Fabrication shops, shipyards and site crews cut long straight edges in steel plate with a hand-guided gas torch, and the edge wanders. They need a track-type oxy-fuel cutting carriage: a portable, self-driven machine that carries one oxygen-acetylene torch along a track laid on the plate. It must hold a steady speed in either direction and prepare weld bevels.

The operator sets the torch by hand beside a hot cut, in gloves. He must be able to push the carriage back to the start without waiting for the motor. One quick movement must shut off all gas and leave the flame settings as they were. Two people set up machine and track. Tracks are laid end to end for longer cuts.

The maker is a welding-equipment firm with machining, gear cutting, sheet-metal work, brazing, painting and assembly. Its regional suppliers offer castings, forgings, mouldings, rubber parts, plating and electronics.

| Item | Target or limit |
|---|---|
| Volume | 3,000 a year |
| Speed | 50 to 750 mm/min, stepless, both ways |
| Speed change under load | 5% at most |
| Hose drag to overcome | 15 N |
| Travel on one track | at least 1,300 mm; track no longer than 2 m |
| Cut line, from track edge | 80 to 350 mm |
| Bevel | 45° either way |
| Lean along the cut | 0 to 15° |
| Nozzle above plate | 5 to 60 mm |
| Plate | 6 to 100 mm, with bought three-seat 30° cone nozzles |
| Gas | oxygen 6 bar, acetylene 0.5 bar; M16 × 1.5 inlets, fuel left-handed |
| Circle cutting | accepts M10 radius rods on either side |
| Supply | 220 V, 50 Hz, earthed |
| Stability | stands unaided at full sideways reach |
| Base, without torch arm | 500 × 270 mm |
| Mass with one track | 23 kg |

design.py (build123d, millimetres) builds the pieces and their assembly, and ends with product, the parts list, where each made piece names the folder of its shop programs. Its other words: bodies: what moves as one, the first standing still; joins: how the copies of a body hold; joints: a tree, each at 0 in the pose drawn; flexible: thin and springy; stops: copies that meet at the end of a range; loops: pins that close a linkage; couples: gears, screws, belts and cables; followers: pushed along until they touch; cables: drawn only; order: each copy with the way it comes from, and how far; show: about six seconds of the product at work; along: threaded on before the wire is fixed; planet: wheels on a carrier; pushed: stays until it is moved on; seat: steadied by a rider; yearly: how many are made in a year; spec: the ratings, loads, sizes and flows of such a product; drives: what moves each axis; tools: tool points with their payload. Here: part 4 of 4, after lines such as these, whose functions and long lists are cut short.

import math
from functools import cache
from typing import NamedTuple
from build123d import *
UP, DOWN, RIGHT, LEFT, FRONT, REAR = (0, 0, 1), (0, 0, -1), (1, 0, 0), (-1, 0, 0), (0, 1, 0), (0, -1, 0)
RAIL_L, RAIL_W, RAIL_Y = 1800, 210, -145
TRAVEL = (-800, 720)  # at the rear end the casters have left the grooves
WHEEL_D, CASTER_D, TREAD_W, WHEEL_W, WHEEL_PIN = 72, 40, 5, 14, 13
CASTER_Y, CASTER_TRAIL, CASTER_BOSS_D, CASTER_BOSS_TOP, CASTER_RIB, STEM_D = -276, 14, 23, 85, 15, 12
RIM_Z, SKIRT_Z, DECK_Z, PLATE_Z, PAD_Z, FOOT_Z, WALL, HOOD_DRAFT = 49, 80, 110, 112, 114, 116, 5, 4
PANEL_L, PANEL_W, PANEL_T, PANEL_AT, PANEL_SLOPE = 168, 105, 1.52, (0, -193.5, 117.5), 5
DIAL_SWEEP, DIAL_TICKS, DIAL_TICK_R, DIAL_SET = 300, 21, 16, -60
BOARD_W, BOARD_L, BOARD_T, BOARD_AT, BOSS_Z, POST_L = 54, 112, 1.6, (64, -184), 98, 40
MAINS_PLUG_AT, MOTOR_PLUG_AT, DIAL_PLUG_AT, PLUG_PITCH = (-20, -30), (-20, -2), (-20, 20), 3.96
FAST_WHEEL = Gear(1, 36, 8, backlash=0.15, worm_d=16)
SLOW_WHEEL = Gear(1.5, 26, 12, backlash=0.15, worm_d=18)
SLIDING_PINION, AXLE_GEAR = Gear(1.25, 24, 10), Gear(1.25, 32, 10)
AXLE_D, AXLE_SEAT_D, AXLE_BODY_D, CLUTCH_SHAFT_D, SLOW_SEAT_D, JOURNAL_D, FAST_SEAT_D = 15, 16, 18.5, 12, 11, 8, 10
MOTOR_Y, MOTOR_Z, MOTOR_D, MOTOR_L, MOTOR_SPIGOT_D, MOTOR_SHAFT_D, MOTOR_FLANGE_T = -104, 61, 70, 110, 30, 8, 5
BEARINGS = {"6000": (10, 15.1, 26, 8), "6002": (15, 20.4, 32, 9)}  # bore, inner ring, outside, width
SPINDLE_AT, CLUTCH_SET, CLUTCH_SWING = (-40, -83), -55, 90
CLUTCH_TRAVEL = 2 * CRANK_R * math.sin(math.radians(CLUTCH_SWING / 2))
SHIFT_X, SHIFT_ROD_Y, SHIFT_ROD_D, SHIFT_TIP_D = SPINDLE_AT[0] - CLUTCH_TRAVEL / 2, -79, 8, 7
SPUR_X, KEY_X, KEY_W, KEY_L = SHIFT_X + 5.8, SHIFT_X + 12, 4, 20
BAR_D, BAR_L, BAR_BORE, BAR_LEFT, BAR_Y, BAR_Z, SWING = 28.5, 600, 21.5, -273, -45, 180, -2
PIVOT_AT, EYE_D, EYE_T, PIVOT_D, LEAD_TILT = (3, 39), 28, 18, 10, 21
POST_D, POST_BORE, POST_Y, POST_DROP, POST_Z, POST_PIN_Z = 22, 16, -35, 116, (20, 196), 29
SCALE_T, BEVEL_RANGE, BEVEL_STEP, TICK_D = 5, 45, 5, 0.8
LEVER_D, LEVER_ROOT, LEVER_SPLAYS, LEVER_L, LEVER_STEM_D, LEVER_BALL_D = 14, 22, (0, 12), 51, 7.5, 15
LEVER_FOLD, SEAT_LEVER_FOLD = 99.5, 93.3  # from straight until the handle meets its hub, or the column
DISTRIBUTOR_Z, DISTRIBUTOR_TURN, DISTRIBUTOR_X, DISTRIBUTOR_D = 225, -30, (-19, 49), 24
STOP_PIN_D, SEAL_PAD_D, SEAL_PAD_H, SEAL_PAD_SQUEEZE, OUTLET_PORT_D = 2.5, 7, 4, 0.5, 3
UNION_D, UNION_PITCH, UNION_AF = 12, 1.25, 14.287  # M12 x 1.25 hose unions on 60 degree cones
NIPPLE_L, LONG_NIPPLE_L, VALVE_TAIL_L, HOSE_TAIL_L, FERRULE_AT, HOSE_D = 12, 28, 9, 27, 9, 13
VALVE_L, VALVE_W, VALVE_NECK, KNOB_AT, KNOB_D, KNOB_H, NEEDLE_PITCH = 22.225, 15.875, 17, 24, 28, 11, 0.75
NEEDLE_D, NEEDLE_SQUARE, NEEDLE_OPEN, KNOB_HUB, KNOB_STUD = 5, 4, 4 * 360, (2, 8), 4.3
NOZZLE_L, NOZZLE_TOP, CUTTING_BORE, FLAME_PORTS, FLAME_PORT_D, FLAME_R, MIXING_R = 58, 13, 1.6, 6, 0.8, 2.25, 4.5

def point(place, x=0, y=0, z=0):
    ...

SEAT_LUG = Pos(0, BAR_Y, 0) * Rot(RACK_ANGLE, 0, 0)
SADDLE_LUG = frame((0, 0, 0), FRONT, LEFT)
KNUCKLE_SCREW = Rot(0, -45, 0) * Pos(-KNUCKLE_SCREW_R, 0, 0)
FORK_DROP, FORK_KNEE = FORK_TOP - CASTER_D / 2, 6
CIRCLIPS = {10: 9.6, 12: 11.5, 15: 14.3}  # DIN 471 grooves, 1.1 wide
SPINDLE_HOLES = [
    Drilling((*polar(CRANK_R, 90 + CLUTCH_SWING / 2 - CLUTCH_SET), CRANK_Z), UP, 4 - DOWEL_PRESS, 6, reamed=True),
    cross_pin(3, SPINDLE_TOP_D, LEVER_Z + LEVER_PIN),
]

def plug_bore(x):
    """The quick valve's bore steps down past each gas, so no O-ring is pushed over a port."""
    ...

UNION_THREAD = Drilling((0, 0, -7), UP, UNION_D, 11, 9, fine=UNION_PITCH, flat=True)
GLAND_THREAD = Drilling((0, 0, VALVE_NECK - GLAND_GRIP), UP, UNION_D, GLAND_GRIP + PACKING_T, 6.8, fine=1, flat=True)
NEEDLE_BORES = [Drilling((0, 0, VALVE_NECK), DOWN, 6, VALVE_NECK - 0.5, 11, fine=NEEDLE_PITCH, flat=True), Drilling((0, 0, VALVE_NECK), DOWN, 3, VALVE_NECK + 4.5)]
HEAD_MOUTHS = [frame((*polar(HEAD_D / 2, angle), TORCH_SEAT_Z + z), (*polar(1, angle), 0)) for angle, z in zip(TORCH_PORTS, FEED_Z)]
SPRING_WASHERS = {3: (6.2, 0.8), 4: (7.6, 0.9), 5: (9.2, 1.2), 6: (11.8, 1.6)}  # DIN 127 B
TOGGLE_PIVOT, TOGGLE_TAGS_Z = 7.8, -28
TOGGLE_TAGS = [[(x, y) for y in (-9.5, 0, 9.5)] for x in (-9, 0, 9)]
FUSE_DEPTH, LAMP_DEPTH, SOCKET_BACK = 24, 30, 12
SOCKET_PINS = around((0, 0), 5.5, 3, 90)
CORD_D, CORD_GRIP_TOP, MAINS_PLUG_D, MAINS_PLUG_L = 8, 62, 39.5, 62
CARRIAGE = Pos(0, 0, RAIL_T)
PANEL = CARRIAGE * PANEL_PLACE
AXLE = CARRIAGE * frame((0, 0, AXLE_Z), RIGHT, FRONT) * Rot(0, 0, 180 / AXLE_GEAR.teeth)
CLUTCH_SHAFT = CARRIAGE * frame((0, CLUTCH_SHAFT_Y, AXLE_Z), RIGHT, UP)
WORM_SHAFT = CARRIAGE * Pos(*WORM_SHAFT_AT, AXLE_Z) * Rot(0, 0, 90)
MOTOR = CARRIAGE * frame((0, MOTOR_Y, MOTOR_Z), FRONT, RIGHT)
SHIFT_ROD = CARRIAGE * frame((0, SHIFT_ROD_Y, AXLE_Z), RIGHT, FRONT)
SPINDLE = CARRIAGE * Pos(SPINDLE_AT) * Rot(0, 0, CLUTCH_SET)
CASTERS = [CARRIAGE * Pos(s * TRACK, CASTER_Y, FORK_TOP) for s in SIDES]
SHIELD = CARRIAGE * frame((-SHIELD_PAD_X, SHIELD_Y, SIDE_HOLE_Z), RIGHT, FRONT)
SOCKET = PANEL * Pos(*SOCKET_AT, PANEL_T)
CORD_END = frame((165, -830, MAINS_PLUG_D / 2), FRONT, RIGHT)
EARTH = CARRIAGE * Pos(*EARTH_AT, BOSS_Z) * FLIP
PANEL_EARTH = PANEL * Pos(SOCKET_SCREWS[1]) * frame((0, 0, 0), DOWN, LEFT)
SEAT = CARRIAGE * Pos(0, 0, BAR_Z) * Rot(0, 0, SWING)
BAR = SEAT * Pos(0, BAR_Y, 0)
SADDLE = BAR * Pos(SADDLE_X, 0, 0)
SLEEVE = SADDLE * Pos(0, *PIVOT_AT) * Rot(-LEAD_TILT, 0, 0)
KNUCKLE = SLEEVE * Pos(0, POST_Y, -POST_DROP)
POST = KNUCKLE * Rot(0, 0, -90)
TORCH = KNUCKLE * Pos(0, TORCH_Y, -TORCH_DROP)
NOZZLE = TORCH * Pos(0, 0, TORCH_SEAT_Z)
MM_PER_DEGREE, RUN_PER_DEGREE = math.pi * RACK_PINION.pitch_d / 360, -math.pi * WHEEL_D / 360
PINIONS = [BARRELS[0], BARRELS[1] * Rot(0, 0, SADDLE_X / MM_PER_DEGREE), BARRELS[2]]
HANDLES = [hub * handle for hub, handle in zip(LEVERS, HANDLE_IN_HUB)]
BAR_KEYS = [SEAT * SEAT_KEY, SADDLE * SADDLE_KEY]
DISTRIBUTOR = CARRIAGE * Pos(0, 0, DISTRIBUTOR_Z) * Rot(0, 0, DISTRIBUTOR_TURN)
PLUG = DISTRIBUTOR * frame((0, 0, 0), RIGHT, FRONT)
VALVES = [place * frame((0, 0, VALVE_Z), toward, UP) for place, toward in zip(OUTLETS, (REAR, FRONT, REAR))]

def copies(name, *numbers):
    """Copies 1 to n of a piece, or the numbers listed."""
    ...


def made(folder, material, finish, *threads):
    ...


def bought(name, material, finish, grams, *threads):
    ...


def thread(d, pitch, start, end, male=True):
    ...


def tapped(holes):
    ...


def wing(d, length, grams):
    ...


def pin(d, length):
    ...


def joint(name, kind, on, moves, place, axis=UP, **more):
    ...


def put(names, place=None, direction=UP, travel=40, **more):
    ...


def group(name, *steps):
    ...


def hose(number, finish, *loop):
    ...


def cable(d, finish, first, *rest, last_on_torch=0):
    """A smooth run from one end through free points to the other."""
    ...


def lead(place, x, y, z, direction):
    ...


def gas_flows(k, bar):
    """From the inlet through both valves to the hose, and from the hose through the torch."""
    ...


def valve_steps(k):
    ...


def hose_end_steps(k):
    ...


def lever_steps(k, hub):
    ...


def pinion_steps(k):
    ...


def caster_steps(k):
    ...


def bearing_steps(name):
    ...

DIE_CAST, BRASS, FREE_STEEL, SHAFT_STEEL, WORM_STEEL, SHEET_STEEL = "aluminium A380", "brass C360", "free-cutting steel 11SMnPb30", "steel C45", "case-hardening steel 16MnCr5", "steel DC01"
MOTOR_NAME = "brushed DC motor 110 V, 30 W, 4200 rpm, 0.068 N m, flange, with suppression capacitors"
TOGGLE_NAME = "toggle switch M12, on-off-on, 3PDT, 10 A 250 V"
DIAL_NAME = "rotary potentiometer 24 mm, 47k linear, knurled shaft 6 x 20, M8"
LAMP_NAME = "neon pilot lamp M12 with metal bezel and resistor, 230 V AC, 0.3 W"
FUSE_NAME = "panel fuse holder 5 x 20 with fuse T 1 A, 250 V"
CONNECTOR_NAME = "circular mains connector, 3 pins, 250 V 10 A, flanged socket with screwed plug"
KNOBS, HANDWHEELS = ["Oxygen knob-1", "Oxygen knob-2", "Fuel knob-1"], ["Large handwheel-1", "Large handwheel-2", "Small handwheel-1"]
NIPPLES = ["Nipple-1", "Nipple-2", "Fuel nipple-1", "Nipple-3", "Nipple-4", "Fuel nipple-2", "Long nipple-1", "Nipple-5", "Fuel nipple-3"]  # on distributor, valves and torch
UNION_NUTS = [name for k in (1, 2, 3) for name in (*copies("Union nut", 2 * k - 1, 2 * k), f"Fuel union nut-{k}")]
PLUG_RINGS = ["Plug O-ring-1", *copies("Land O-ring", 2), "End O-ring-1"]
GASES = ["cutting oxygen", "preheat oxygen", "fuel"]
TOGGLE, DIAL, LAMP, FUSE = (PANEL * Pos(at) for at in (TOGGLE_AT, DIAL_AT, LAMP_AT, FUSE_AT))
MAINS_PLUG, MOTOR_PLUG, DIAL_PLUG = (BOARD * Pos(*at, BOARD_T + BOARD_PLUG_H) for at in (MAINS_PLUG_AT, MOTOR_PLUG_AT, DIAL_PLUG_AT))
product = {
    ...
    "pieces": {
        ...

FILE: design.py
        "Nipple": made("nipple", BRASS, "brass", thread(UNION_D, UNION_PITCH, NIPPLE_L - 9, NIPPLE_L)),
        "Long nipple": made("long_nipple", BRASS, "brass", thread(UNION_D, UNION_PITCH, LONG_NIPPLE_L - 9, LONG_NIPPLE_L)),
        "Union nut": made("union_nut", BRASS, "brass", *tapped([UNION_THREAD])),
        # Every fuel union is left-handed, as EN 560 asks, so no hose fits the other gas; listed without a hand
        "Fuel nipple": made("fuel_nipple", BRASS, "brass", thread(UNION_D, UNION_PITCH, NIPPLE_L - 9, NIPPLE_L)),

        "Fuel union nut": made("fuel_union_nut", BRASS, "brass", *tapped([UNION_THREAD])),
        "Valve tail": made("valve_tail", BRASS, "brass"),
        "Hose tail": made("hose_tail", BRASS, "brass"),
        "Valve body": made("valve_body", BRASS, "brass", thread(UNION_D, 1, 10, VALVE_NECK), *tapped(NEEDLE_BORES)),
        "Valve needle": made("valve_needle", "stainless steel 303", "stainless steel", thread(6, NEEDLE_PITCH, 7.5, 13.5), thread(4, 0.7, KNOB_AT + KNOB_HUB[1] + 0.7, KNOB_AT + KNOB_HUB[1] + KNOB_STUD)),
        "Gland nut": made("gland_nut", BRASS, "brass", *tapped([GLAND_THREAD])),
        "Oxygen knob": made("valve_knob", "PA6-GF30", "#1c3fc4 plastic"),
        "Fuel knob": made("valve_knob", "PA6-GF30", "#a5141e plastic"),
        "Motor": bought(MOTOR_NAME, "steel", "black paint", 1450),
        "Motor armature": bought(MOTOR_NAME, "steel", "steel", 550),
        "Nozzle": bought("one-piece acetylene cutting nozzle G02 no. 3, three-seat 30 degree cone, bore 1.6, six flame ports", "copper", "copper", 85),
        **{f"{shaft} bearing {ring}": bought("sealed ball bearing {0}-2RS, {1} x {3} x {4}".format(name, *BEARINGS[name]), "bearing steel 100Cr6", "steel", grams)
           for shaft, name, rings in (("Shaft", "6000", (6, 13)), ("Axle", "6002", (10, 20))) for ring, grams in zip(("inner", "outer"), rings)},
        "Worm shaft bush": bought("flanged sintered bush 8 x 12 x 8, flange 16 x 2", "sintered bronze SINT-A50, oil-soaked", "bronze", 4.5),
        **{f"{name} circlip": bought(f"shaft circlip DIN 471 {d} x 1, groove {CIRCLIPS[d]} x 1.1", "spring steel", "blackened steel", 0.6) | {"flexible": True} for name, d in (("Shaft", BEARINGS["6000"][0]), ("Axle", AXLE_D), ("Plug", plug_bore(DISTRIBUTOR_X[1])))},
        "Feather key": bought("parallel key DIN6885 A 4 x 4 x 20, steel C45", SHAFT_STEEL, "steel", 2.4),
        "Worm pin": pin(3, 12), "Worm wheel pin": pin(3, 20), "Hub pin": pin(4, 24), "Clutch lever pin": pin(3, 16),
        "Handwheel pin": pin(3, 12), "Post pin": pin(4, 20), "Lever pin": pin(3, LEVER_D),
        **{name: bought(f"hardened dowel pin {d} m6 x {length}, steel, ISO 8734", "bearing steel 100Cr6", "steel", grams) for name, d, length, grams in (("Crank pin", 4, 10, 1), ("Valve stop pin", STOP_PIN_D, 12, 0.5))},
        **{f"{name} spring washer": bought("spring lock washer M{}, DIN 127 B, {} x {} x {}".format(d, d + 0.1, *SPRING_WASHERS[d]), "spring steel", "zinc steel", round(0.004 * d**3, 1))
           for name, d in (("Deck", 6), ("Motor", 5), ("Lid", 4), ("Earth", 4), ("Socket", 3))},
        "Caster wing screw": wing(6, 16, 14), "Bar wing screw": wing(6, 20, 15), "Torch wing screw": wing(6, 20, 15),
        "Bevel wing screw": wing(6, 30, 17), "Sleeve wing screw": wing(5, 25, 9),
        **{name: {"bought": standard} for standard, names in {
            "ISO7045 M3x8": ["Panel screw", "Socket screw", "Board screw"], "ISO7045 M4x8": ["Earth screw"], "ISO7045 M4x12": ["Pan screw", "Lid screw", "Clutch plate screw"],
            "ISO7045 M5x12": ["Motor screw"], "ISO7045 M5x20": ["Foot screw"], "ISO7045 M6x16": ["Deck screw"], "ISO4017 M8x25": ["Shield bolt", "Seat bolt"],
            "ISO4026 M4x10": ["Distributor screw"], "ISO4032 M3": ["Socket nut"], "DIN1587 M4": ["Knob nut"], "ISO7089 M6": ["Bar washer"], "ISO7089 M8": ["Shield washer", "Lever washer"],
            "DIN137 M8": ["Wave washer"], "DIN6799 6": ["Stop clip"], "ISO2338 4x12": ["Lid dowel"], "RIVET 8x19": ["Caster rivet"],
        }.items() for name in names},
        "Rack screw": bought("countersunk screw ISO 7046 M2.5 x 8", "steel", "zinc steel", 0.3, thread(2.5, 0.45, -8, -1.1)),
        "Plate rivet": bought("round-head grooved pin ISO 8746 2 x 4", "steel", "zinc steel", 0.2),
        "Shield spacer": bought("steel spacer 8.4 x 16 x 6", "steel", "zinc steel", 7),
        **{f"{name} O-ring": {"bought": f"ORING {bore}x1.5", "material": "rubber EPDM"} for name, bore in (("Plug", 11), ("Land", 10), ("End", 9))},
        "Valve packing": bought("PTFE gland packing ring 5 x 11 x 4", "PTFE", "white plastic", 0.6),
        "Hose ferrule": bought("crimp ferrule on 13 mm welding hose ISO 3821", "aluminium", "aluminium", 4),  # drawn in one with the hose end that it squeezes onto the tail
        "Oxygen inlet cap": bought("push-on thread cap for M16, black", "LDPE", "black plastic", 1.5),
        "Fuel inlet cap": bought("push-on thread cap for M16, red", "LDPE", "#d81e3c plastic", 1.5),
        "Toggle switch case": bought(TOGGLE_NAME, "thermoset plastic", "black plastic", 22),
        "Toggle switch bush": bought(TOGGLE_NAME, "brass", "nickel", 7, thread(12, 1, 0.5, 12)),
        "Toggle switch lever": bought(TOGGLE_NAME, "brass", "chrome", 5.5),
        "Potentiometer": bought(DIAL_NAME, "zinc steel", "zinc steel", 20, thread(8, 0.75, 1, 8)),
        "Potentiometer shaft": bought(DIAL_NAME, "aluminium", "aluminium", 2),  # its knurl is drawn plain
        "Potentiometer nut": bought("panel nut M8 x 0.75", "brass", "nickel", 1.5, thread(8, 0.75, 0, 2.5, male=False)),
        "Speed knob": bought("fluted push-on knob for knurled shaft 6 mm, 20 x 23, skirt 29, black", "ABS", "black plastic", 9),
        "Pilot lamp": bought(LAMP_NAME, "brass", "nickel", 15, thread(12, 1, -20, PANEL_T)),
        "Pilot lamp lens": bought(LAMP_NAME, "PC", "#e0602c plastic", 0.6),
        "Fuse holder": bought(FUSE_NAME, "bakelite", "black plastic", 6, thread(12, 1, -10, PANEL_T), thread(9, 1, 0, PANEL_T + 3, male=False)),
        "Fuse and cap": bought(FUSE_NAME, "bakelite", "black plastic", 3, thread(9, 1, 0, PANEL_T + 3)),
        "Panel nut": bought("panel nut M12 x 1", "brass", "nickel", 1.7, thread(12, 1, 0, 2.5, male=False)),
        "Power socket": bought(CONNECTOR_NAME, "zinc alloy", "nickel", 38),
        "Power plug": bought(CONNECTOR_NAME, "zinc alloy", "chrome", 55),
        "Cord grip": bought(CONNECTOR_NAME, "PA6", "black plastic", 6),
        "Mains plug": bought("moulded earthed mains plug, 10 A 250 V, on rubber cord 3 x 1 mm2", "PVC", "black plastic", 60),
        "Board post": bought("nylon hexagon standoff M3 x 40, male and female", "PA6", "white plastic", 1.2, thread(3, 0.5, -6, 0), thread(3, 0.5, POST_L - 8, POST_L, male=False)),
        **{f"{name} {half}": bought(f"locking wire-to-board connector JST VH, {ways} ways, 250 V 10 A", "PA6", "white plastic", 1) for name, ways in (("Mains", 5), ("Output", 4), ("Dial", 3)) for half in ("header", "lead plug")},
        "Earth tag": bought("insulated ring terminal M4", "copper", "tinned", 0.8),
        "Panel earth tag": bought("insulated ring terminal M3", "copper", "tinned", 0.7),
    },
    "bodies": {
        "rail": ["Rail-1"],
        "carriage": [
            "Body-1", "Bottom pan-1", *copies("Pan screw", 4), *copies("Radius rod socket", 2), *copies("Heat shield plate", 2), *copies("Shield spacer", 4), *copies("Shield washer", 2),
            *copies("Shield bolt", 2), "Rating plate-1", *copies("Plate rivet", 4), "Gear case-1", "Gasket-1", "Gear case lid-1", *copies("Lid dowel", 2), *copies("Lid screw", 6),
            *copies("Deck screw", 4), "Motor-1", *copies("Motor screw", 4), *copies("Worm shaft bush", 2), *copies("Shaft bearing outer", 2), *copies("Axle bearing outer", 2),
            "Shift rod-1", *copies("Stop clip", 2), "Clutch plate-1", *copies("Clutch plate screw", 3), "Wave washer-1", *copies("Caster wing screw", 2),
            "Panel-1", *copies("Panel screw", 4), "Toggle switch case-1", "Toggle switch bush-1", "Potentiometer-1", "Potentiometer nut-1", "Pilot lamp-1", "Pilot lamp lens-1",
            "Fuse holder-1", "Fuse and cap-1", *copies("Panel nut", 3), "Power socket-1", *copies("Socket screw", 3), *copies("Socket nut", 3), "Power plug-1", "Cord grip-1", "Mains plug-1",
            *copies("Board post", 4), "Speed board-1", *copies("Board screw", 4), *[f"{name} {half}-1" for name in ("Mains", "Output", "Dial") for half in ("header", "lead plug")],
            *copies("Deck spring washer", 4), *copies("Motor spring washer", 4), *copies("Lid spring washer", 6), *copies("Socket spring washer", 3), "Earth spring washer-1", "Panel earth tag-1",
            "Earth tag-1", "Earth screw-1", "Column foot-1", *copies("Foot screw", 4), "Column-1", "Distributor-1", *copies("Distributor screw", 2),
            "Oxygen inlet-1", "Fuel inlet-1", "Oxygen inlet cap-1", "Fuel inlet cap-1", *copies("Valve stop pin", 2), *NIPPLES[:6], *UNION_NUTS[:6], *copies("Valve tail", 3),
            *copies("Hose tail", 3), *copies("Hose ferrule", 3), *copies("Valve body", 3), *copies("Valve packing", 3), *copies("Gland nut", 3)],
        "armature": ["Motor armature-1", "Motor worm-1", "Worm pin-1"],
        "worm shaft": ["Worm shaft-1", "Fast worm wheel-1", "Worm wheel pin-1"],
        "clutch shaft": ["Clutch shaft-1", "Slow worm wheel-1", "Feather key-1", "Hub pin-4", *copies("Shaft bearing inner", 2), *copies("Shaft circlip", 2)],
        "sliding pinion": ["Sliding pinion-1"],
        "axle": ["Axle-1", "Axle gear-1", *copies("Axle bearing inner", 2), *copies("Axle circlip", 2), *copies("Drive wheel", 2), *copies("Hub pin", 3)],
        "shifter": ["Shift sleeve-1", "Shift fork-1"],
        "clutch lever": ["Clutch spindle-1", "Crank pin-1", "Clutch lever-1", "Clutch lever pin-1"],
        **{f"caster {k}": [f"Caster fork-{k}", f"Caster stem-{k}", f"Caster bush-{k}", f"Caster rivet-{k}"] for k in (1, 2)},
        **{f"caster wheel {k}": [f"Caster wheel-{k}"] for k in (1, 2)},
        "toggle": ["Toggle switch lever-1"],
        "dial": ["Potentiometer shaft-1", "Speed knob-1"],
        "seat": ["Cross seat-1", "Seat bolt-1", "Lever washer-1", "Seat lever hub-1", "Bar key-1", *copies("Bar washer", 2), *copies("Bar wing screw", 2), "Pinion bush-1"],
        "bar": ["Cross bar-1"],
        "saddle": ["Saddle-1", "Bar key-2", "Bar washer-3", "Bar wing screw-3", "Pinion bush-2"],
        "sleeve": ["Post sleeve-1", "Pivot bolt-1", "Lever washer-2", "Tilt lever hub-1", *copies("Sleeve wing screw", 2), "Pinion bush-3"],
        "seat handle": ["Lever handle-1", "Lever pin-1"],
        "tilt handle": ["Lever handle-2", "Lever pin-2"],
        **{f"handwheel {k}": [f"Rack pinion-{k}", HANDWHEELS[k - 1], f"Handwheel pin-{k}"] for k in (1, 2, 3)},
        "post": ["Post-1", "Post rack-1", *copies("Rack screw", 2), "Knuckle-1", "Post pin-1", "Bevel wing screw-1"],
        "torch": [
            "Torch clamp-1", "Bevel scale ring-1", "Torch wing screw-1", "Torch head-1", *copies("Head plug", 3), *copies("Gas tube", 3), "Torch barrel-1", "Torch cap-1", "Nozzle-1", "Nozzle nut-1",
            *NIPPLES[6:], *UNION_NUTS[6:], *copies("Hose tail", 4, 5, 6), *copies("Hose ferrule", 4, 5, 6)],
        "quick valve": ["Quick valve plug-1", *PLUG_RINGS, *copies("Plug seal pad", 3), "Plug circlip-1", "Quick valve lever-1"],
        **{f"{gas} needle": [f"Valve needle-{k}", KNOBS[k - 1], f"Knob nut-{k}"] for k, gas in enumerate(GASES, 1)},
    },
    "joins": [
        # Spring pins, grooved pins, bushes, caps and the knob bring their own interference, and are drawn at their nominal size
        *[[first, second, "press"] for first, seconds in {
            "Body-1": copies("Plate rivet", 4),
            "Gear case-1": [*copies("Lid dowel", 2), "Worm shaft bush-1", "Shift rod-1", *copies("Shaft bearing outer", 2), *copies("Axle bearing outer", 2)],
            "Gear case lid-1": ["Worm shaft bush-2"], "Motor worm-1": ["Worm pin-1"], "Worm shaft-1": ["Worm wheel pin-1"],
            "Clutch shaft-1": ["Hub pin-4", "Feather key-1", *copies("Shaft bearing inner", 2)], "Axle-1": [*copies("Hub pin", 3), *copies("Axle bearing inner", 2)],
            "Clutch spindle-1": ["Crank pin-1", "Clutch lever pin-1"], "Potentiometer shaft-1": ["Speed knob-1"], "Column-1": ["Column foot-1"],
            "Lever handle-1": ["Lever pin-1"], "Lever handle-2": ["Lever pin-2"], "Cross seat-1": ["Bar key-1"], "Saddle-1": ["Bar key-2"],
            "Post sleeve-1": ["Pivot bolt-1"], "Knuckle-1": ["Post pin-1"], "Torch clamp-1": ["Bevel scale ring-1"],
            "Distributor-1": copies("Valve stop pin", 2), "Quick valve plug-1": ["Quick valve lever-1", *copies("Plug seal pad", 3)],
            "Oxygen inlet-1": ["Oxygen inlet cap-1"], "Fuel inlet-1": ["Fuel inlet cap-1"],
            **{f"Rack pinion-{k}": [f"Handwheel pin-{k}"] for k in (1, 2, 3)},
        }.items() for second in seconds],
        *[[first, second, "solder"] for first, seconds in {
            "Shift sleeve-1": ["Shift fork-1"], "Distributor-1": ["Oxygen inlet-1", "Fuel inlet-1", *NIPPLES[:3]],
            "Torch head-1": [*copies("Head plug", 3), *copies("Gas tube", 3), "Torch barrel-1"], "Torch cap-1": [*copies("Gas tube", 3), "Torch barrel-1", *NIPPLES[6:]],
            **{f"Valve body-{k}": [f"Valve tail-{k}", NIPPLES[k + 2]] for k in (1, 2, 3)},
        }.items() for second in seconds],
        *[[f"Caster fork-{k}", f"Caster stem-{k}", "weld"] for k in (1, 2)],
        *[[f"Hose ferrule-{k}", f"Hose tail-{k}", "crimp"] for k in range(1, 7)],
        *[[f"{name} header-1", "Speed board-1", "solder"] for name in ("Mains", "Output", "Dial")],
        ["Torch clamp-1", "Torch barrel-1", "clamp"],
    ],
    "joints": [
        # The travel is that on one rail, which has no end stops: the next rail is laid against it.
        joint("travel", "slide", "rail", "carriage", CARRIAGE, FRONT, range=TRAVEL, lifts_off=True),
        joint("axle", "hinge", "carriage", "axle", AXLE),
        joint("clutch shaft", "hinge", "carriage", "clutch shaft", CLUTCH_SHAFT),
        joint("worm shaft", "hinge", "carriage", "worm shaft", WORM_SHAFT),
        joint("motor", "hinge", "carriage", "armature", MOTOR),
        joint("clutch", "hinge", "carriage", "clutch lever", SPINDLE * Pos(0, 0, PLATE_Z), range=[-CLUTCH_SWING, 0], holds_by=["Wave washer-1", "Clutch lever-1"]),
        joint("shifter", "slide", "carriage", "shifter", SHIFT_ROD * Pos(0, 0, SHIFT_X), range=[0, CLUTCH_TRAVEL]),
        joint("pinion slide", "slide", "clutch shaft", "sliding pinion", CLUTCH_SHAFT * Pos(0, 0, SPUR_X), range=[0, CLUTCH_TRAVEL]),
        *[joint(f"caster {k}", "hinge", "carriage", f"caster {k}", place, after={"axle": TRAVEL[0] / RUN_PER_DEGREE}, holds_by=[f"Caster wing screw-{k}", f"Caster stem-{k}"]) for k, place in enumerate(CASTERS, 1)],
        *[joint(f"caster wheel {k}", "hinge", f"caster {k}", f"caster wheel {k}", place * Pos(0, -CASTER_TRAIL, -FORK_DROP), RIGHT) for k, place in enumerate(CASTERS, 1)],
        joint("direction", "hinge", "carriage", "toggle", TOGGLE * Pos(0, 0, TOGGLE_PIVOT), LEFT, range=[-13, 13]),
        joint("speed", "hinge", "carriage", "dial", DIAL, range=[0, DIAL_SWEEP]),
        joint("swing", "hinge", "carriage", "seat", SEAT, range=[-235, 42], after={"cross slide": -150}, holds_by=["Cross seat-1", "Column-1"]),
        joint("cross slide", "slide", "seat", "bar", BAR, RIGHT, range=[-290, 45], comes_out=True, holds_by=["Cross seat-1", "Cross bar-1"]),
        joint("saddle", "slide", "bar", "saddle", SADDLE, RIGHT, range=[-70, 45], comes_out=True, holds_by=["Saddle-1", "Cross bar-1"]),
        joint("lead tilt", "hinge", "saddle", "sleeve", SLEEVE, RIGHT, range=[-66, LEAD_TILT], holds_by=["Post sleeve-1", "Saddle-1"]),
        joint("height", "slide", "sleeve", "post", SLEEVE * Pos(0, POST_Y, 0), range=[-63, 65], holds_by=["Post sleeve-1", "Post-1"]),
        joint("bevel", "hinge", "post", "torch", KNUCKLE, FRONT, range=[-BEVEL_RANGE, BEVEL_RANGE], after={"cross slide": -50}, holds_by=["Knuckle-1", "Torch clamp-1"]),
        *[joint(f"handwheel {k}", "hinge", on, f"handwheel {k}", PINIONS[k - 1]) for k, on in enumerate(("seat", "saddle", "sleeve"), 1)],
        *[joint(f"{name} handle", "hinge", on, f"{name} handle", HANDLES[k], FRONT, range=[LEVER_SPLAYS[k] - 90 + fold for fold in (-back, LEVER_FOLD)], holds_by=[f"Lever pin-{k + 1}", f"{name.title()} lever hub-1"])
          for k, (name, on, back) in enumerate((("seat", "seat", SEAT_LEVER_FOLD), ("tilt", "sleeve", LEVER_FOLD)))],
        joint("quick valve", "hinge", "carriage", "quick valve", PLUG, range=[-90, 0], holds_by=["Plug O-ring-1", "Distributor-1"]),
        *[joint(f"{gas} valve", "screw", "carriage", f"{gas} needle", place, pitch=NEEDLE_PITCH, range=[0, NEEDLE_OPEN]) for gas, place in zip(GASES, VALVES)],
    ],
    "stops": [
        {"joint": "quick valve", "at": 0, "between": ["Quick valve lever-1", "Valve stop pin-2"]},
        {"joint": "quick valve", "at": -90, "between": ["Quick valve lever-1", "Valve stop pin-1"]},
        {"joint": "clutch", "at": 0, "between": ["Shift sleeve-1", "Stop clip-1"]},
        {"joint": "clutch", "at": -CLUTCH_SWING, "between": ["Shift sleeve-1", "Stop clip-2"]},
    ],
    "loops": [{"between": ["shifter", "clutch lever"], "type": "slot", "at": point(SPINDLE * Pos(SPINDLE_HOLES[0].at), z=-3), "axis": UP, "along": FRONT}],
    "followers": [{"joint": "pinion slide", "between": ["Sliding pinion-1", "Shift fork-1"], "pushed": True}],
    "couples": [
        {"follows": "travel", "drive": "axle", "ratio": RUN_PER_DEGREE, "between": ["Rail-1", "Drive wheel-1"], "friction": True, "planet": True},
        *[{"follows": f"caster wheel {k}", "drive": "axle", "ratio": WHEEL_D / CASTER_D, "between": [f"Caster wheel-{k}", "Rail-1"], "friction": True, "planet": True} for k in (1, 2)],
        {"follows": "clutch shaft", "drive": "axle", "ratio": -AXLE_GEAR.teeth / SLIDING_PINION.teeth, "between": ["Sliding pinion-1", "Axle gear-1"]},
        {"follows": "worm shaft", "drive": "clutch shaft", "ratio": SLOW_WHEEL.teeth, "between": ["Worm shaft-1", "Slow worm wheel-1"]},
        {"follows": "motor", "drive": "worm shaft", "ratio": FAST_WHEEL.teeth, "between": ["Motor worm-1", "Fast worm wheel-1"]},
        {"follows": "handwheel 1", "drive": "cross slide", "ratio": 1 / MM_PER_DEGREE, "between": ["Rack pinion-1", "Cross bar-1"]},
        {"follows": "handwheel 2", "drive": "saddle", "ratio": 1 / MM_PER_DEGREE, "between": ["Rack pinion-2", "Cross bar-1"]},
        {"follows": "handwheel 3", "drive": "height", "ratio": -1 / MM_PER_DEGREE, "between": ["Rack pinion-3", "Post rack-1"]},
    ],
    # 0.068 N m through 1248 to 1 at an efficiency of 0.2 is 17 N m. The wheels slip on the rail at about 1 N m, so the gears never carry more; the worms lock themselves.
    "drives": [{"joint": "axle", "by": ["Motor-1", "Motor armature-1"], "rated": 8, "peak": 12, "speed": 20, "brake": False}],
    "tools": [{"on": "Nozzle-1", "at": point(NOZZLE, z=-NOZZLE_L), "payload_kg": 0.35}],  # the three hoses; torch and holder are drawn
    # Supply: 220 V 50 Hz, 0.3 A, from the cord through the panel socket, the 1 A fuse and either throw of one pole of the toggle to the board's mains plug; the lamp lies across that plug.
    # Armature rail: 0 to 110 V DC, 0.4 A, from the board's full-wave thyristor bridge through the toggle's two reversing poles to the motor.
    # Trigger rail: 18 V, 9 mA, on the board. Reference rail: 120 V, 4 mA, which a three-core lead takes to the dial.
    # Earth runs from the socket to its own screw in the body, and from there to the panel.
    # There is no brake, encoder, sensor or stop button: the toggle's middle position cuts the board and the motor.
    "cables": [
        # Each hose is cut 820 long, to reach the torch with bar and saddle wound right out at full bevel
        hose(0, "#1477b8 rubber", (8, 1, 447), (32, -17, 472), (73, -110, 444), (77, -140, 418), (55, -217, 351), (24, -237, 336), (-146, -152, 342), (-167, -138, 312)),
        hose(1, "#1477b8 rubber", (49, -38, 406), (68, -71, 415), (80, -137, 393), (78, -195, 355), (42, -254, 316), (-12, -276, 305), (-164, -157, 350), (-178, -133, 321)),
        hose(2, "#c8305a rubber", (71, -66, 398), (85, -104, 394), (91, -140, 379), (86, -232, 323), (44, -289, 291), (-13, -309, 285), (-151, -178, 334), (-159, -139, 293)),
        cable(CORD_D, "black rubber", lead(SOCKET, 0, 0, 44, UP), (62, -227, 208), (104, -280, 196), (166, -355, 120), (212, -440, 40), (204, -542, 6), (171, -667, 6), lead(CORD_END, 0, 0, MAINS_PLUG_L, DOWN)),
        # The leads hang in loops, so the panel lifts 60 to reach the board's plugs and the upper brush; earth has more slack than neutral
        cable(2, "brown plastic", lead(SOCKET, *SOCKET_PINS[0], -SOCKET_BACK, DOWN), (49, -192, 94), (46, -180, 98), lead(FUSE, 5, 0, -16, LEFT)),
        cable(2, "brown plastic", lead(FUSE, -5, 0, -18, LEFT), (-10, -176, 103), (-36, -186, 92), (-54, -196, 76), lead(TOGGLE, *TOGGLE_TAGS[0][1], TOGGLE_TAGS_Z, UP)),
        cable(2, "brown plastic", lead(TOGGLE, *TOGGLE_TAGS[0][0], TOGGLE_TAGS_Z, DOWN), (-52, -221, 73), (-29, -229, 56), (8, -229, 54), (18, -230, 68), (32, -227, 84), lead(MAINS_PLUG, 0, -2 * PLUG_PITCH, 0, DOWN)),
        cable(2, "brown plastic", lead(TOGGLE, *TOGGLE_TAGS[0][2], TOGGLE_TAGS_Z, LEFT), point(TOGGLE, -19, 0, TOGGLE_TAGS_Z), lead(TOGGLE, *TOGGLE_TAGS[0][0], TOGGLE_TAGS_Z, RIGHT)),  # live in both directions
        cable(2, "blue plastic", lead(SOCKET, *SOCKET_PINS[2], -SOCKET_BACK, DOWN), (70, -195, 88), (69, -182, 88), (57, -177, 92), (49, -182, 93), (44, -203, 87), lead(MAINS_PLUG, 0, PLUG_PITCH, 0, DOWN)),
        cable(2, "#7fb52a plastic", lead(SOCKET, *SOCKET_PINS[1], -SOCKET_BACK, DOWN), (36, -212, 87), (31, -214, 83), (19, -230, 74), (28, -248, 73), (38, -250, 80), (42, -243, 92), lead(EARTH, 16.5, 0, 2, LEFT)),
        cable(2, "#7fb52a plastic", lead(PANEL_EARTH, 16.5, 0, 2, RIGHT), (4, -207, 115), (-10, -218, 103), (15, -220, 85), (29, -218, 86), (42, -225, 92), lead(EARTH, 16.5, 0, 2, LEFT)),
        cable(3, "black plastic", lead(LAMP, 0, 0, -LAMP_DEPTH, DOWN), (-48, -158, 80), (-36, -149, 92), (0, -152, 103), (40, -160, 88), (43, -195, 88), lead(MAINS_PLUG, 0, 2 * PLUG_PITCH, 0, DOWN)),
        cable(3.5, "grey plastic", lead(MOTOR_PLUG, 0, 0, 0, UP), (36, -186, 92), (0, -184, 102), (-32, -192, 88), (-42, -196, 76), lead(TOGGLE, *TOGGLE_TAGS[1][2], TOGGLE_TAGS_Z, UP)),
        *[cable(1.5, "grey plastic", lead(TOGGLE, *TOGGLE_TAGS[pole][2], TOGGLE_TAGS_Z, DOWN), point(TOGGLE, 4.5, 0, TOGGLE_TAGS_Z - sag), lead(TOGGLE, *TOGGLE_TAGS[3 - pole][0], TOGGLE_TAGS_Z, UP))
          for pole, sag in ((1, 9), (2, 11))],  # the crossed links that reverse the motor
        cable(2, "red plastic", lead(TOGGLE, *TOGGLE_TAGS[1][1], TOGGLE_TAGS_Z, DOWN), (-56, -206, 53), (-52, -211, 41), (-40, -221, 35), (-17, -228, 48), lead(MOTOR, -10, 8, -MOTOR_L, UP)),
        cable(2, "black plastic", lead(TOGGLE, *TOGGLE_TAGS[2][1], TOGGLE_TAGS_Z, DOWN), (-45, -209, 62), (-44, -212, 54), (-31, -223, 45), (-13, -225, 63), lead(MOTOR, -10, -8, -MOTOR_L, UP)),
        cable(3, "white plastic", lead(DIAL, 0, 22, -5, FRONT), (20, -147, 108), (39, -141, 105), (62, -146, 104), (64, -162, 97), (58, -167, 93), lead(DIAL_PLUG, 0, 0, 0, DOWN)),
    ],
    "order": [
        put("Rail-1"),
        group(
            "carriage", put("Body-1"),
            group(
                "drive", put("Gear case-1"), put(["Worm shaft bush-1", *copies("Lid dowel", 2)], CARRIAGE, travel=80),
                group("worm shaft", put("Worm shaft-1"), put("Fast worm wheel-1", CARRIAGE), put("Worm wheel pin-1", CARRIAGE, RIGHT)), put("@worm shaft", CARRIAGE, travel=80),
                put("Slow worm wheel-1", path=[[0, 16, 0], [0, 0, 80]]),
                group("shifter", put("Shift sleeve-1"), put("Shift fork-1", CARRIAGE, RIGHT), put("Sliding pinion-1", CARRIAGE, FRONT)), put("@shifter", CARRIAGE, travel=80),
                put("Shift rod-1", CARRIAGE, LEFT, 130), put(copies("Stop clip", 2), CARRIAGE, travel=60),
                group("keyed shaft", put("Clutch shaft-1"), put("Feather key-1", CARRIAGE)), put("@keyed shaft", CARRIAGE, LEFT, 150), *bearing_steps("Shaft"), put("Hub pin-4", CARRIAGE, travel=70),
                put("Axle gear-1", path=[[14, 0, 0], [0, 0, 80]]), put("Axle-1", CARRIAGE, RIGHT, 180), *bearing_steps("Axle"), put("Hub pin-2", AXLE, FRONT, 70),
                group("motor", put(["Motor-1", "Motor armature-1"]), put("Motor worm-1", MOTOR, travel=50), put("Worm pin-1", CARRIAGE)),
                put("@motor", MOTOR, DOWN, 60, lead=FAST_WHEEL.lead, at=point(MOTOR)), *[put(copies(name, 4), MOTOR, DOWN, 130) for name in ("Motor spring washer", "Motor screw")],
                put("Gasket-1", CARRIAGE),
                group("lid", put("Gear case lid-1"), put("Worm shaft bush-2", CARRIAGE, DOWN), put("Clutch spindle-1", CARRIAGE, DOWN, 70), put("Crank pin-1", CARRIAGE, DOWN)),
                put("@lid", CARRIAGE, travel=60), put(copies("Lid spring washer", 6), CARRIAGE), put(copies("Lid screw", 6), CARRIAGE),
                put("Drive wheel-1", CARRIAGE, LEFT), put("Drive wheel-2", CARRIAGE, RIGHT), put(copies("Hub pin", 1, 3), AXLE, REAR)),
            put("@drive", CARRIAGE, DOWN, 100), put(copies("Deck spring washer", 4), CARRIAGE), put(copies("Deck screw", 4), CARRIAGE),
            put("Clutch plate-1", CARRIAGE), put(copies("Clutch plate screw", 3), CARRIAGE), put("Wave washer-1", CARRIAGE), put("Clutch lever-1", CARRIAGE), put("Clutch lever pin-1", SPINDLE, REAR),
            put("Rating plate-1", CARRIAGE), put(copies("Plate rivet", 4), CARRIAGE),
            *[put(name, EARTH, travel=100) for name in ("Earth tag-1", "Earth spring washer-1", "Earth screw-1")], put(copies("Board post", 4), CARRIAGE, DOWN, 100),
            group("board", put("Speed board-1"), put([f"{name} header-1" for name in ("Mains", "Output", "Dial")], CARRIAGE)),
            put("@board", CARRIAGE, DOWN, 80), put(copies("Board screw", 4), CARRIAGE, DOWN, 70),
            put([f"{name} lead plug-1" for name in ("Mains", "Output", "Dial")], CARRIAGE, travel=70),
            group(
                "panel", put("Panel-1"), put(["Toggle switch case-1", "Toggle switch bush-1", "Toggle switch lever-1"], PANEL, DOWN), put("Panel nut-1", PANEL),
                put(["Potentiometer-1", "Potentiometer shaft-1"], PANEL, DOWN), put("Potentiometer nut-1", PANEL), put("Speed knob-1", PANEL),
                put(["Pilot lamp-1", "Pilot lamp lens-1"], PANEL), put(["Fuse holder-1", "Fuse and cap-1"], PANEL), put(copies("Panel nut", 2, 3), PANEL, DOWN),
                put("Power socket-1", PANEL), put(copies("Socket screw", 3), PANEL), *[put(names, PANEL, DOWN) for names in ("Panel earth tag-1", copies("Socket spring washer", 3), copies("Socket nut", 3))]),
            put("@panel", PANEL, travel=50), put(copies("Panel screw", 4), PANEL),
            put("Bottom pan-1", CARRIAGE, DOWN, 60), put(copies("Pan screw", 4), CARRIAGE, DOWN, 70), *caster_steps(1), *caster_steps(2),
            put("Radius rod socket-1", CARRIAGE, LEFT), put("Radius rod socket-2", CARRIAGE, RIGHT),
            group(
                "shield", put("Heat shield plate-2"), put(copies("Shield washer", 2), SHIELD, DOWN), put(copies("Shield bolt", 2), SHIELD, DOWN),
                put(copies("Shield spacer", 3, 4), SHIELD), put("Heat shield plate-1", SHIELD), put(copies("Shield spacer", 2), SHIELD)),
            put("@shield", SHIELD, DOWN),
            group("column", put("Column foot-1"), put("Column-1", CARRIAGE)), put("@column", CARRIAGE), put(copies("Foot screw", 4), CARRIAGE, travel=120),
            group("keyed seat", put("Cross seat-1"), put("Bar key-1", BAR_KEYS[0])), put("@keyed seat", CARRIAGE, travel=80), put("Seat bolt-1", SEAT, RIGHT), *lever_steps(1, "Seat lever hub-1"),
            put("Cross bar-1", BAR, RIGHT, 330), put(copies("Bar washer", 2), SEAT * SEAT_LUG), put(copies("Bar wing screw", 2), SEAT * SEAT_LUG), *pinion_steps(1),
            group("keyed saddle", put("Saddle-1"), put("Bar key-2", BAR_KEYS[1])), put("@keyed saddle", BAR, LEFT, 130), put("Bar washer-3", SADDLE * SADDLE_LUG), put("Bar wing screw-3", SADDLE * SADDLE_LUG), *pinion_steps(2),
            group(
                "torch holder", put("Post sleeve-1"), put("Pivot bolt-1", SLEEVE, LEFT, 60),
                group("post", put("Post-1"), put("Knuckle-1", POST, DOWN), put("Post pin-1", POST, FRONT), put("Post rack-1", POST, RIGHT), put(copies("Rack screw", 2), POST, RIGHT)),
                put("@post", POST, DOWN, 130), put(copies("Sleeve wing screw", 2), SLEEVE, RIGHT), *pinion_steps(3),
                group("clamp", put("Torch clamp-1"), put("Bevel scale ring-1", KNUCKLE, FRONT, 50)), put("@clamp", KNUCKLE, REAR, 50), put("Bevel wing screw-1", KNUCKLE * KNUCKLE_SCREW)),
            put("@torch holder", SLEEVE, LEFT, 140), *lever_steps(2, "Tilt lever hub-1"),
            group(
                "torch", put("Torch head-1"), *[put(name, TORCH * place) for name, place in zip(copies("Head plug", 3), HEAD_MOUTHS)],
                put(copies("Gas tube", 3), TORCH), put("Torch cap-1", TORCH), put(NIPPLES[6:], TORCH),
                put("Torch barrel-1", TORCH, DOWN, 80), put("Nozzle-1", TORCH, DOWN), put("Nozzle nut-1", TORCH, DOWN, 70)),
            put("@torch", TORCH, travel=130), put("Torch wing screw-1", KNUCKLE, LEFT),
            group(
                "distributor", put("Distributor-1"), put(["Oxygen inlet-1", "Fuel inlet-1"], DISTRIBUTOR, FRONT), put(NIPPLES[:3], CARRIAGE), put(copies("Valve stop pin", 2), PLUG, DOWN),
                group("plug", put("Quick valve plug-1"), put("Quick valve lever-1", PLUG, LEFT), *[put(name, PLUG, travel=80) for name in PLUG_RINGS], put(copies("Plug seal pad", 3), PLUG, LEFT)),
                put("@plug", PLUG, DOWN, 90), put("Plug circlip-1", PLUG),
                *[step for k in (2, 1, 3) for step in (valve_steps(k), put(f"@valve {k}", CARRIAGE, travel=60))],  # the middle union first, while a spanner has room
                put(["Oxygen inlet cap-1", "Fuel inlet cap-1"], DISTRIBUTOR, FRONT)),
            put("@distributor", CARRIAGE), put("Distributor screw-1", CARRIAGE, RIGHT, 20), put("Distributor screw-2", CARRIAGE, LEFT, 20),
            *[step for k in (2, 1, 3, 5, 6, 4) for step in hose_end_steps(k)],
            put(["Power plug-1", "Cord grip-1"], PANEL)),
        put("@carriage", CARRIAGE), put("Mains plug-1", CARRIAGE),
    ],
    "show": [
        {"move": {"lead tilt": LEAD_TILT, "height": 30, "cross slide": -70, "swing": -SWING}, "seconds": 1.2},
        {"move": {"saddle": -30, "bevel": 30, "height": -12, "speed": 120}, "seconds": 1},
        {"move": {"fuel valve": 360, "preheat oxygen valve": 360, "cutting oxygen valve": 720, "direction": 13}, "seconds": 0.8},
        {"move": {"axle": 700 / RUN_PER_DEGREE}, "seconds": 3.5, "steady": True},
    ],
    "spec": {
        "grams": 19600,
        "size": [RAIL_L, BAR_L, None], "volts": 220, "watts": 45, "rpm": 4200, "hot": {"Nozzle-1": 250},
        "mates": [["Oxygen inlet-1", "M16x1.5"], ["Fuel inlet-1", "M16x1.5"], ["Radius rod socket-1", "M10"]],
        "flows": [flow for k, bar in enumerate((6, 6, 0.5)) for flow in gas_flows(k, bar)],
    },
}
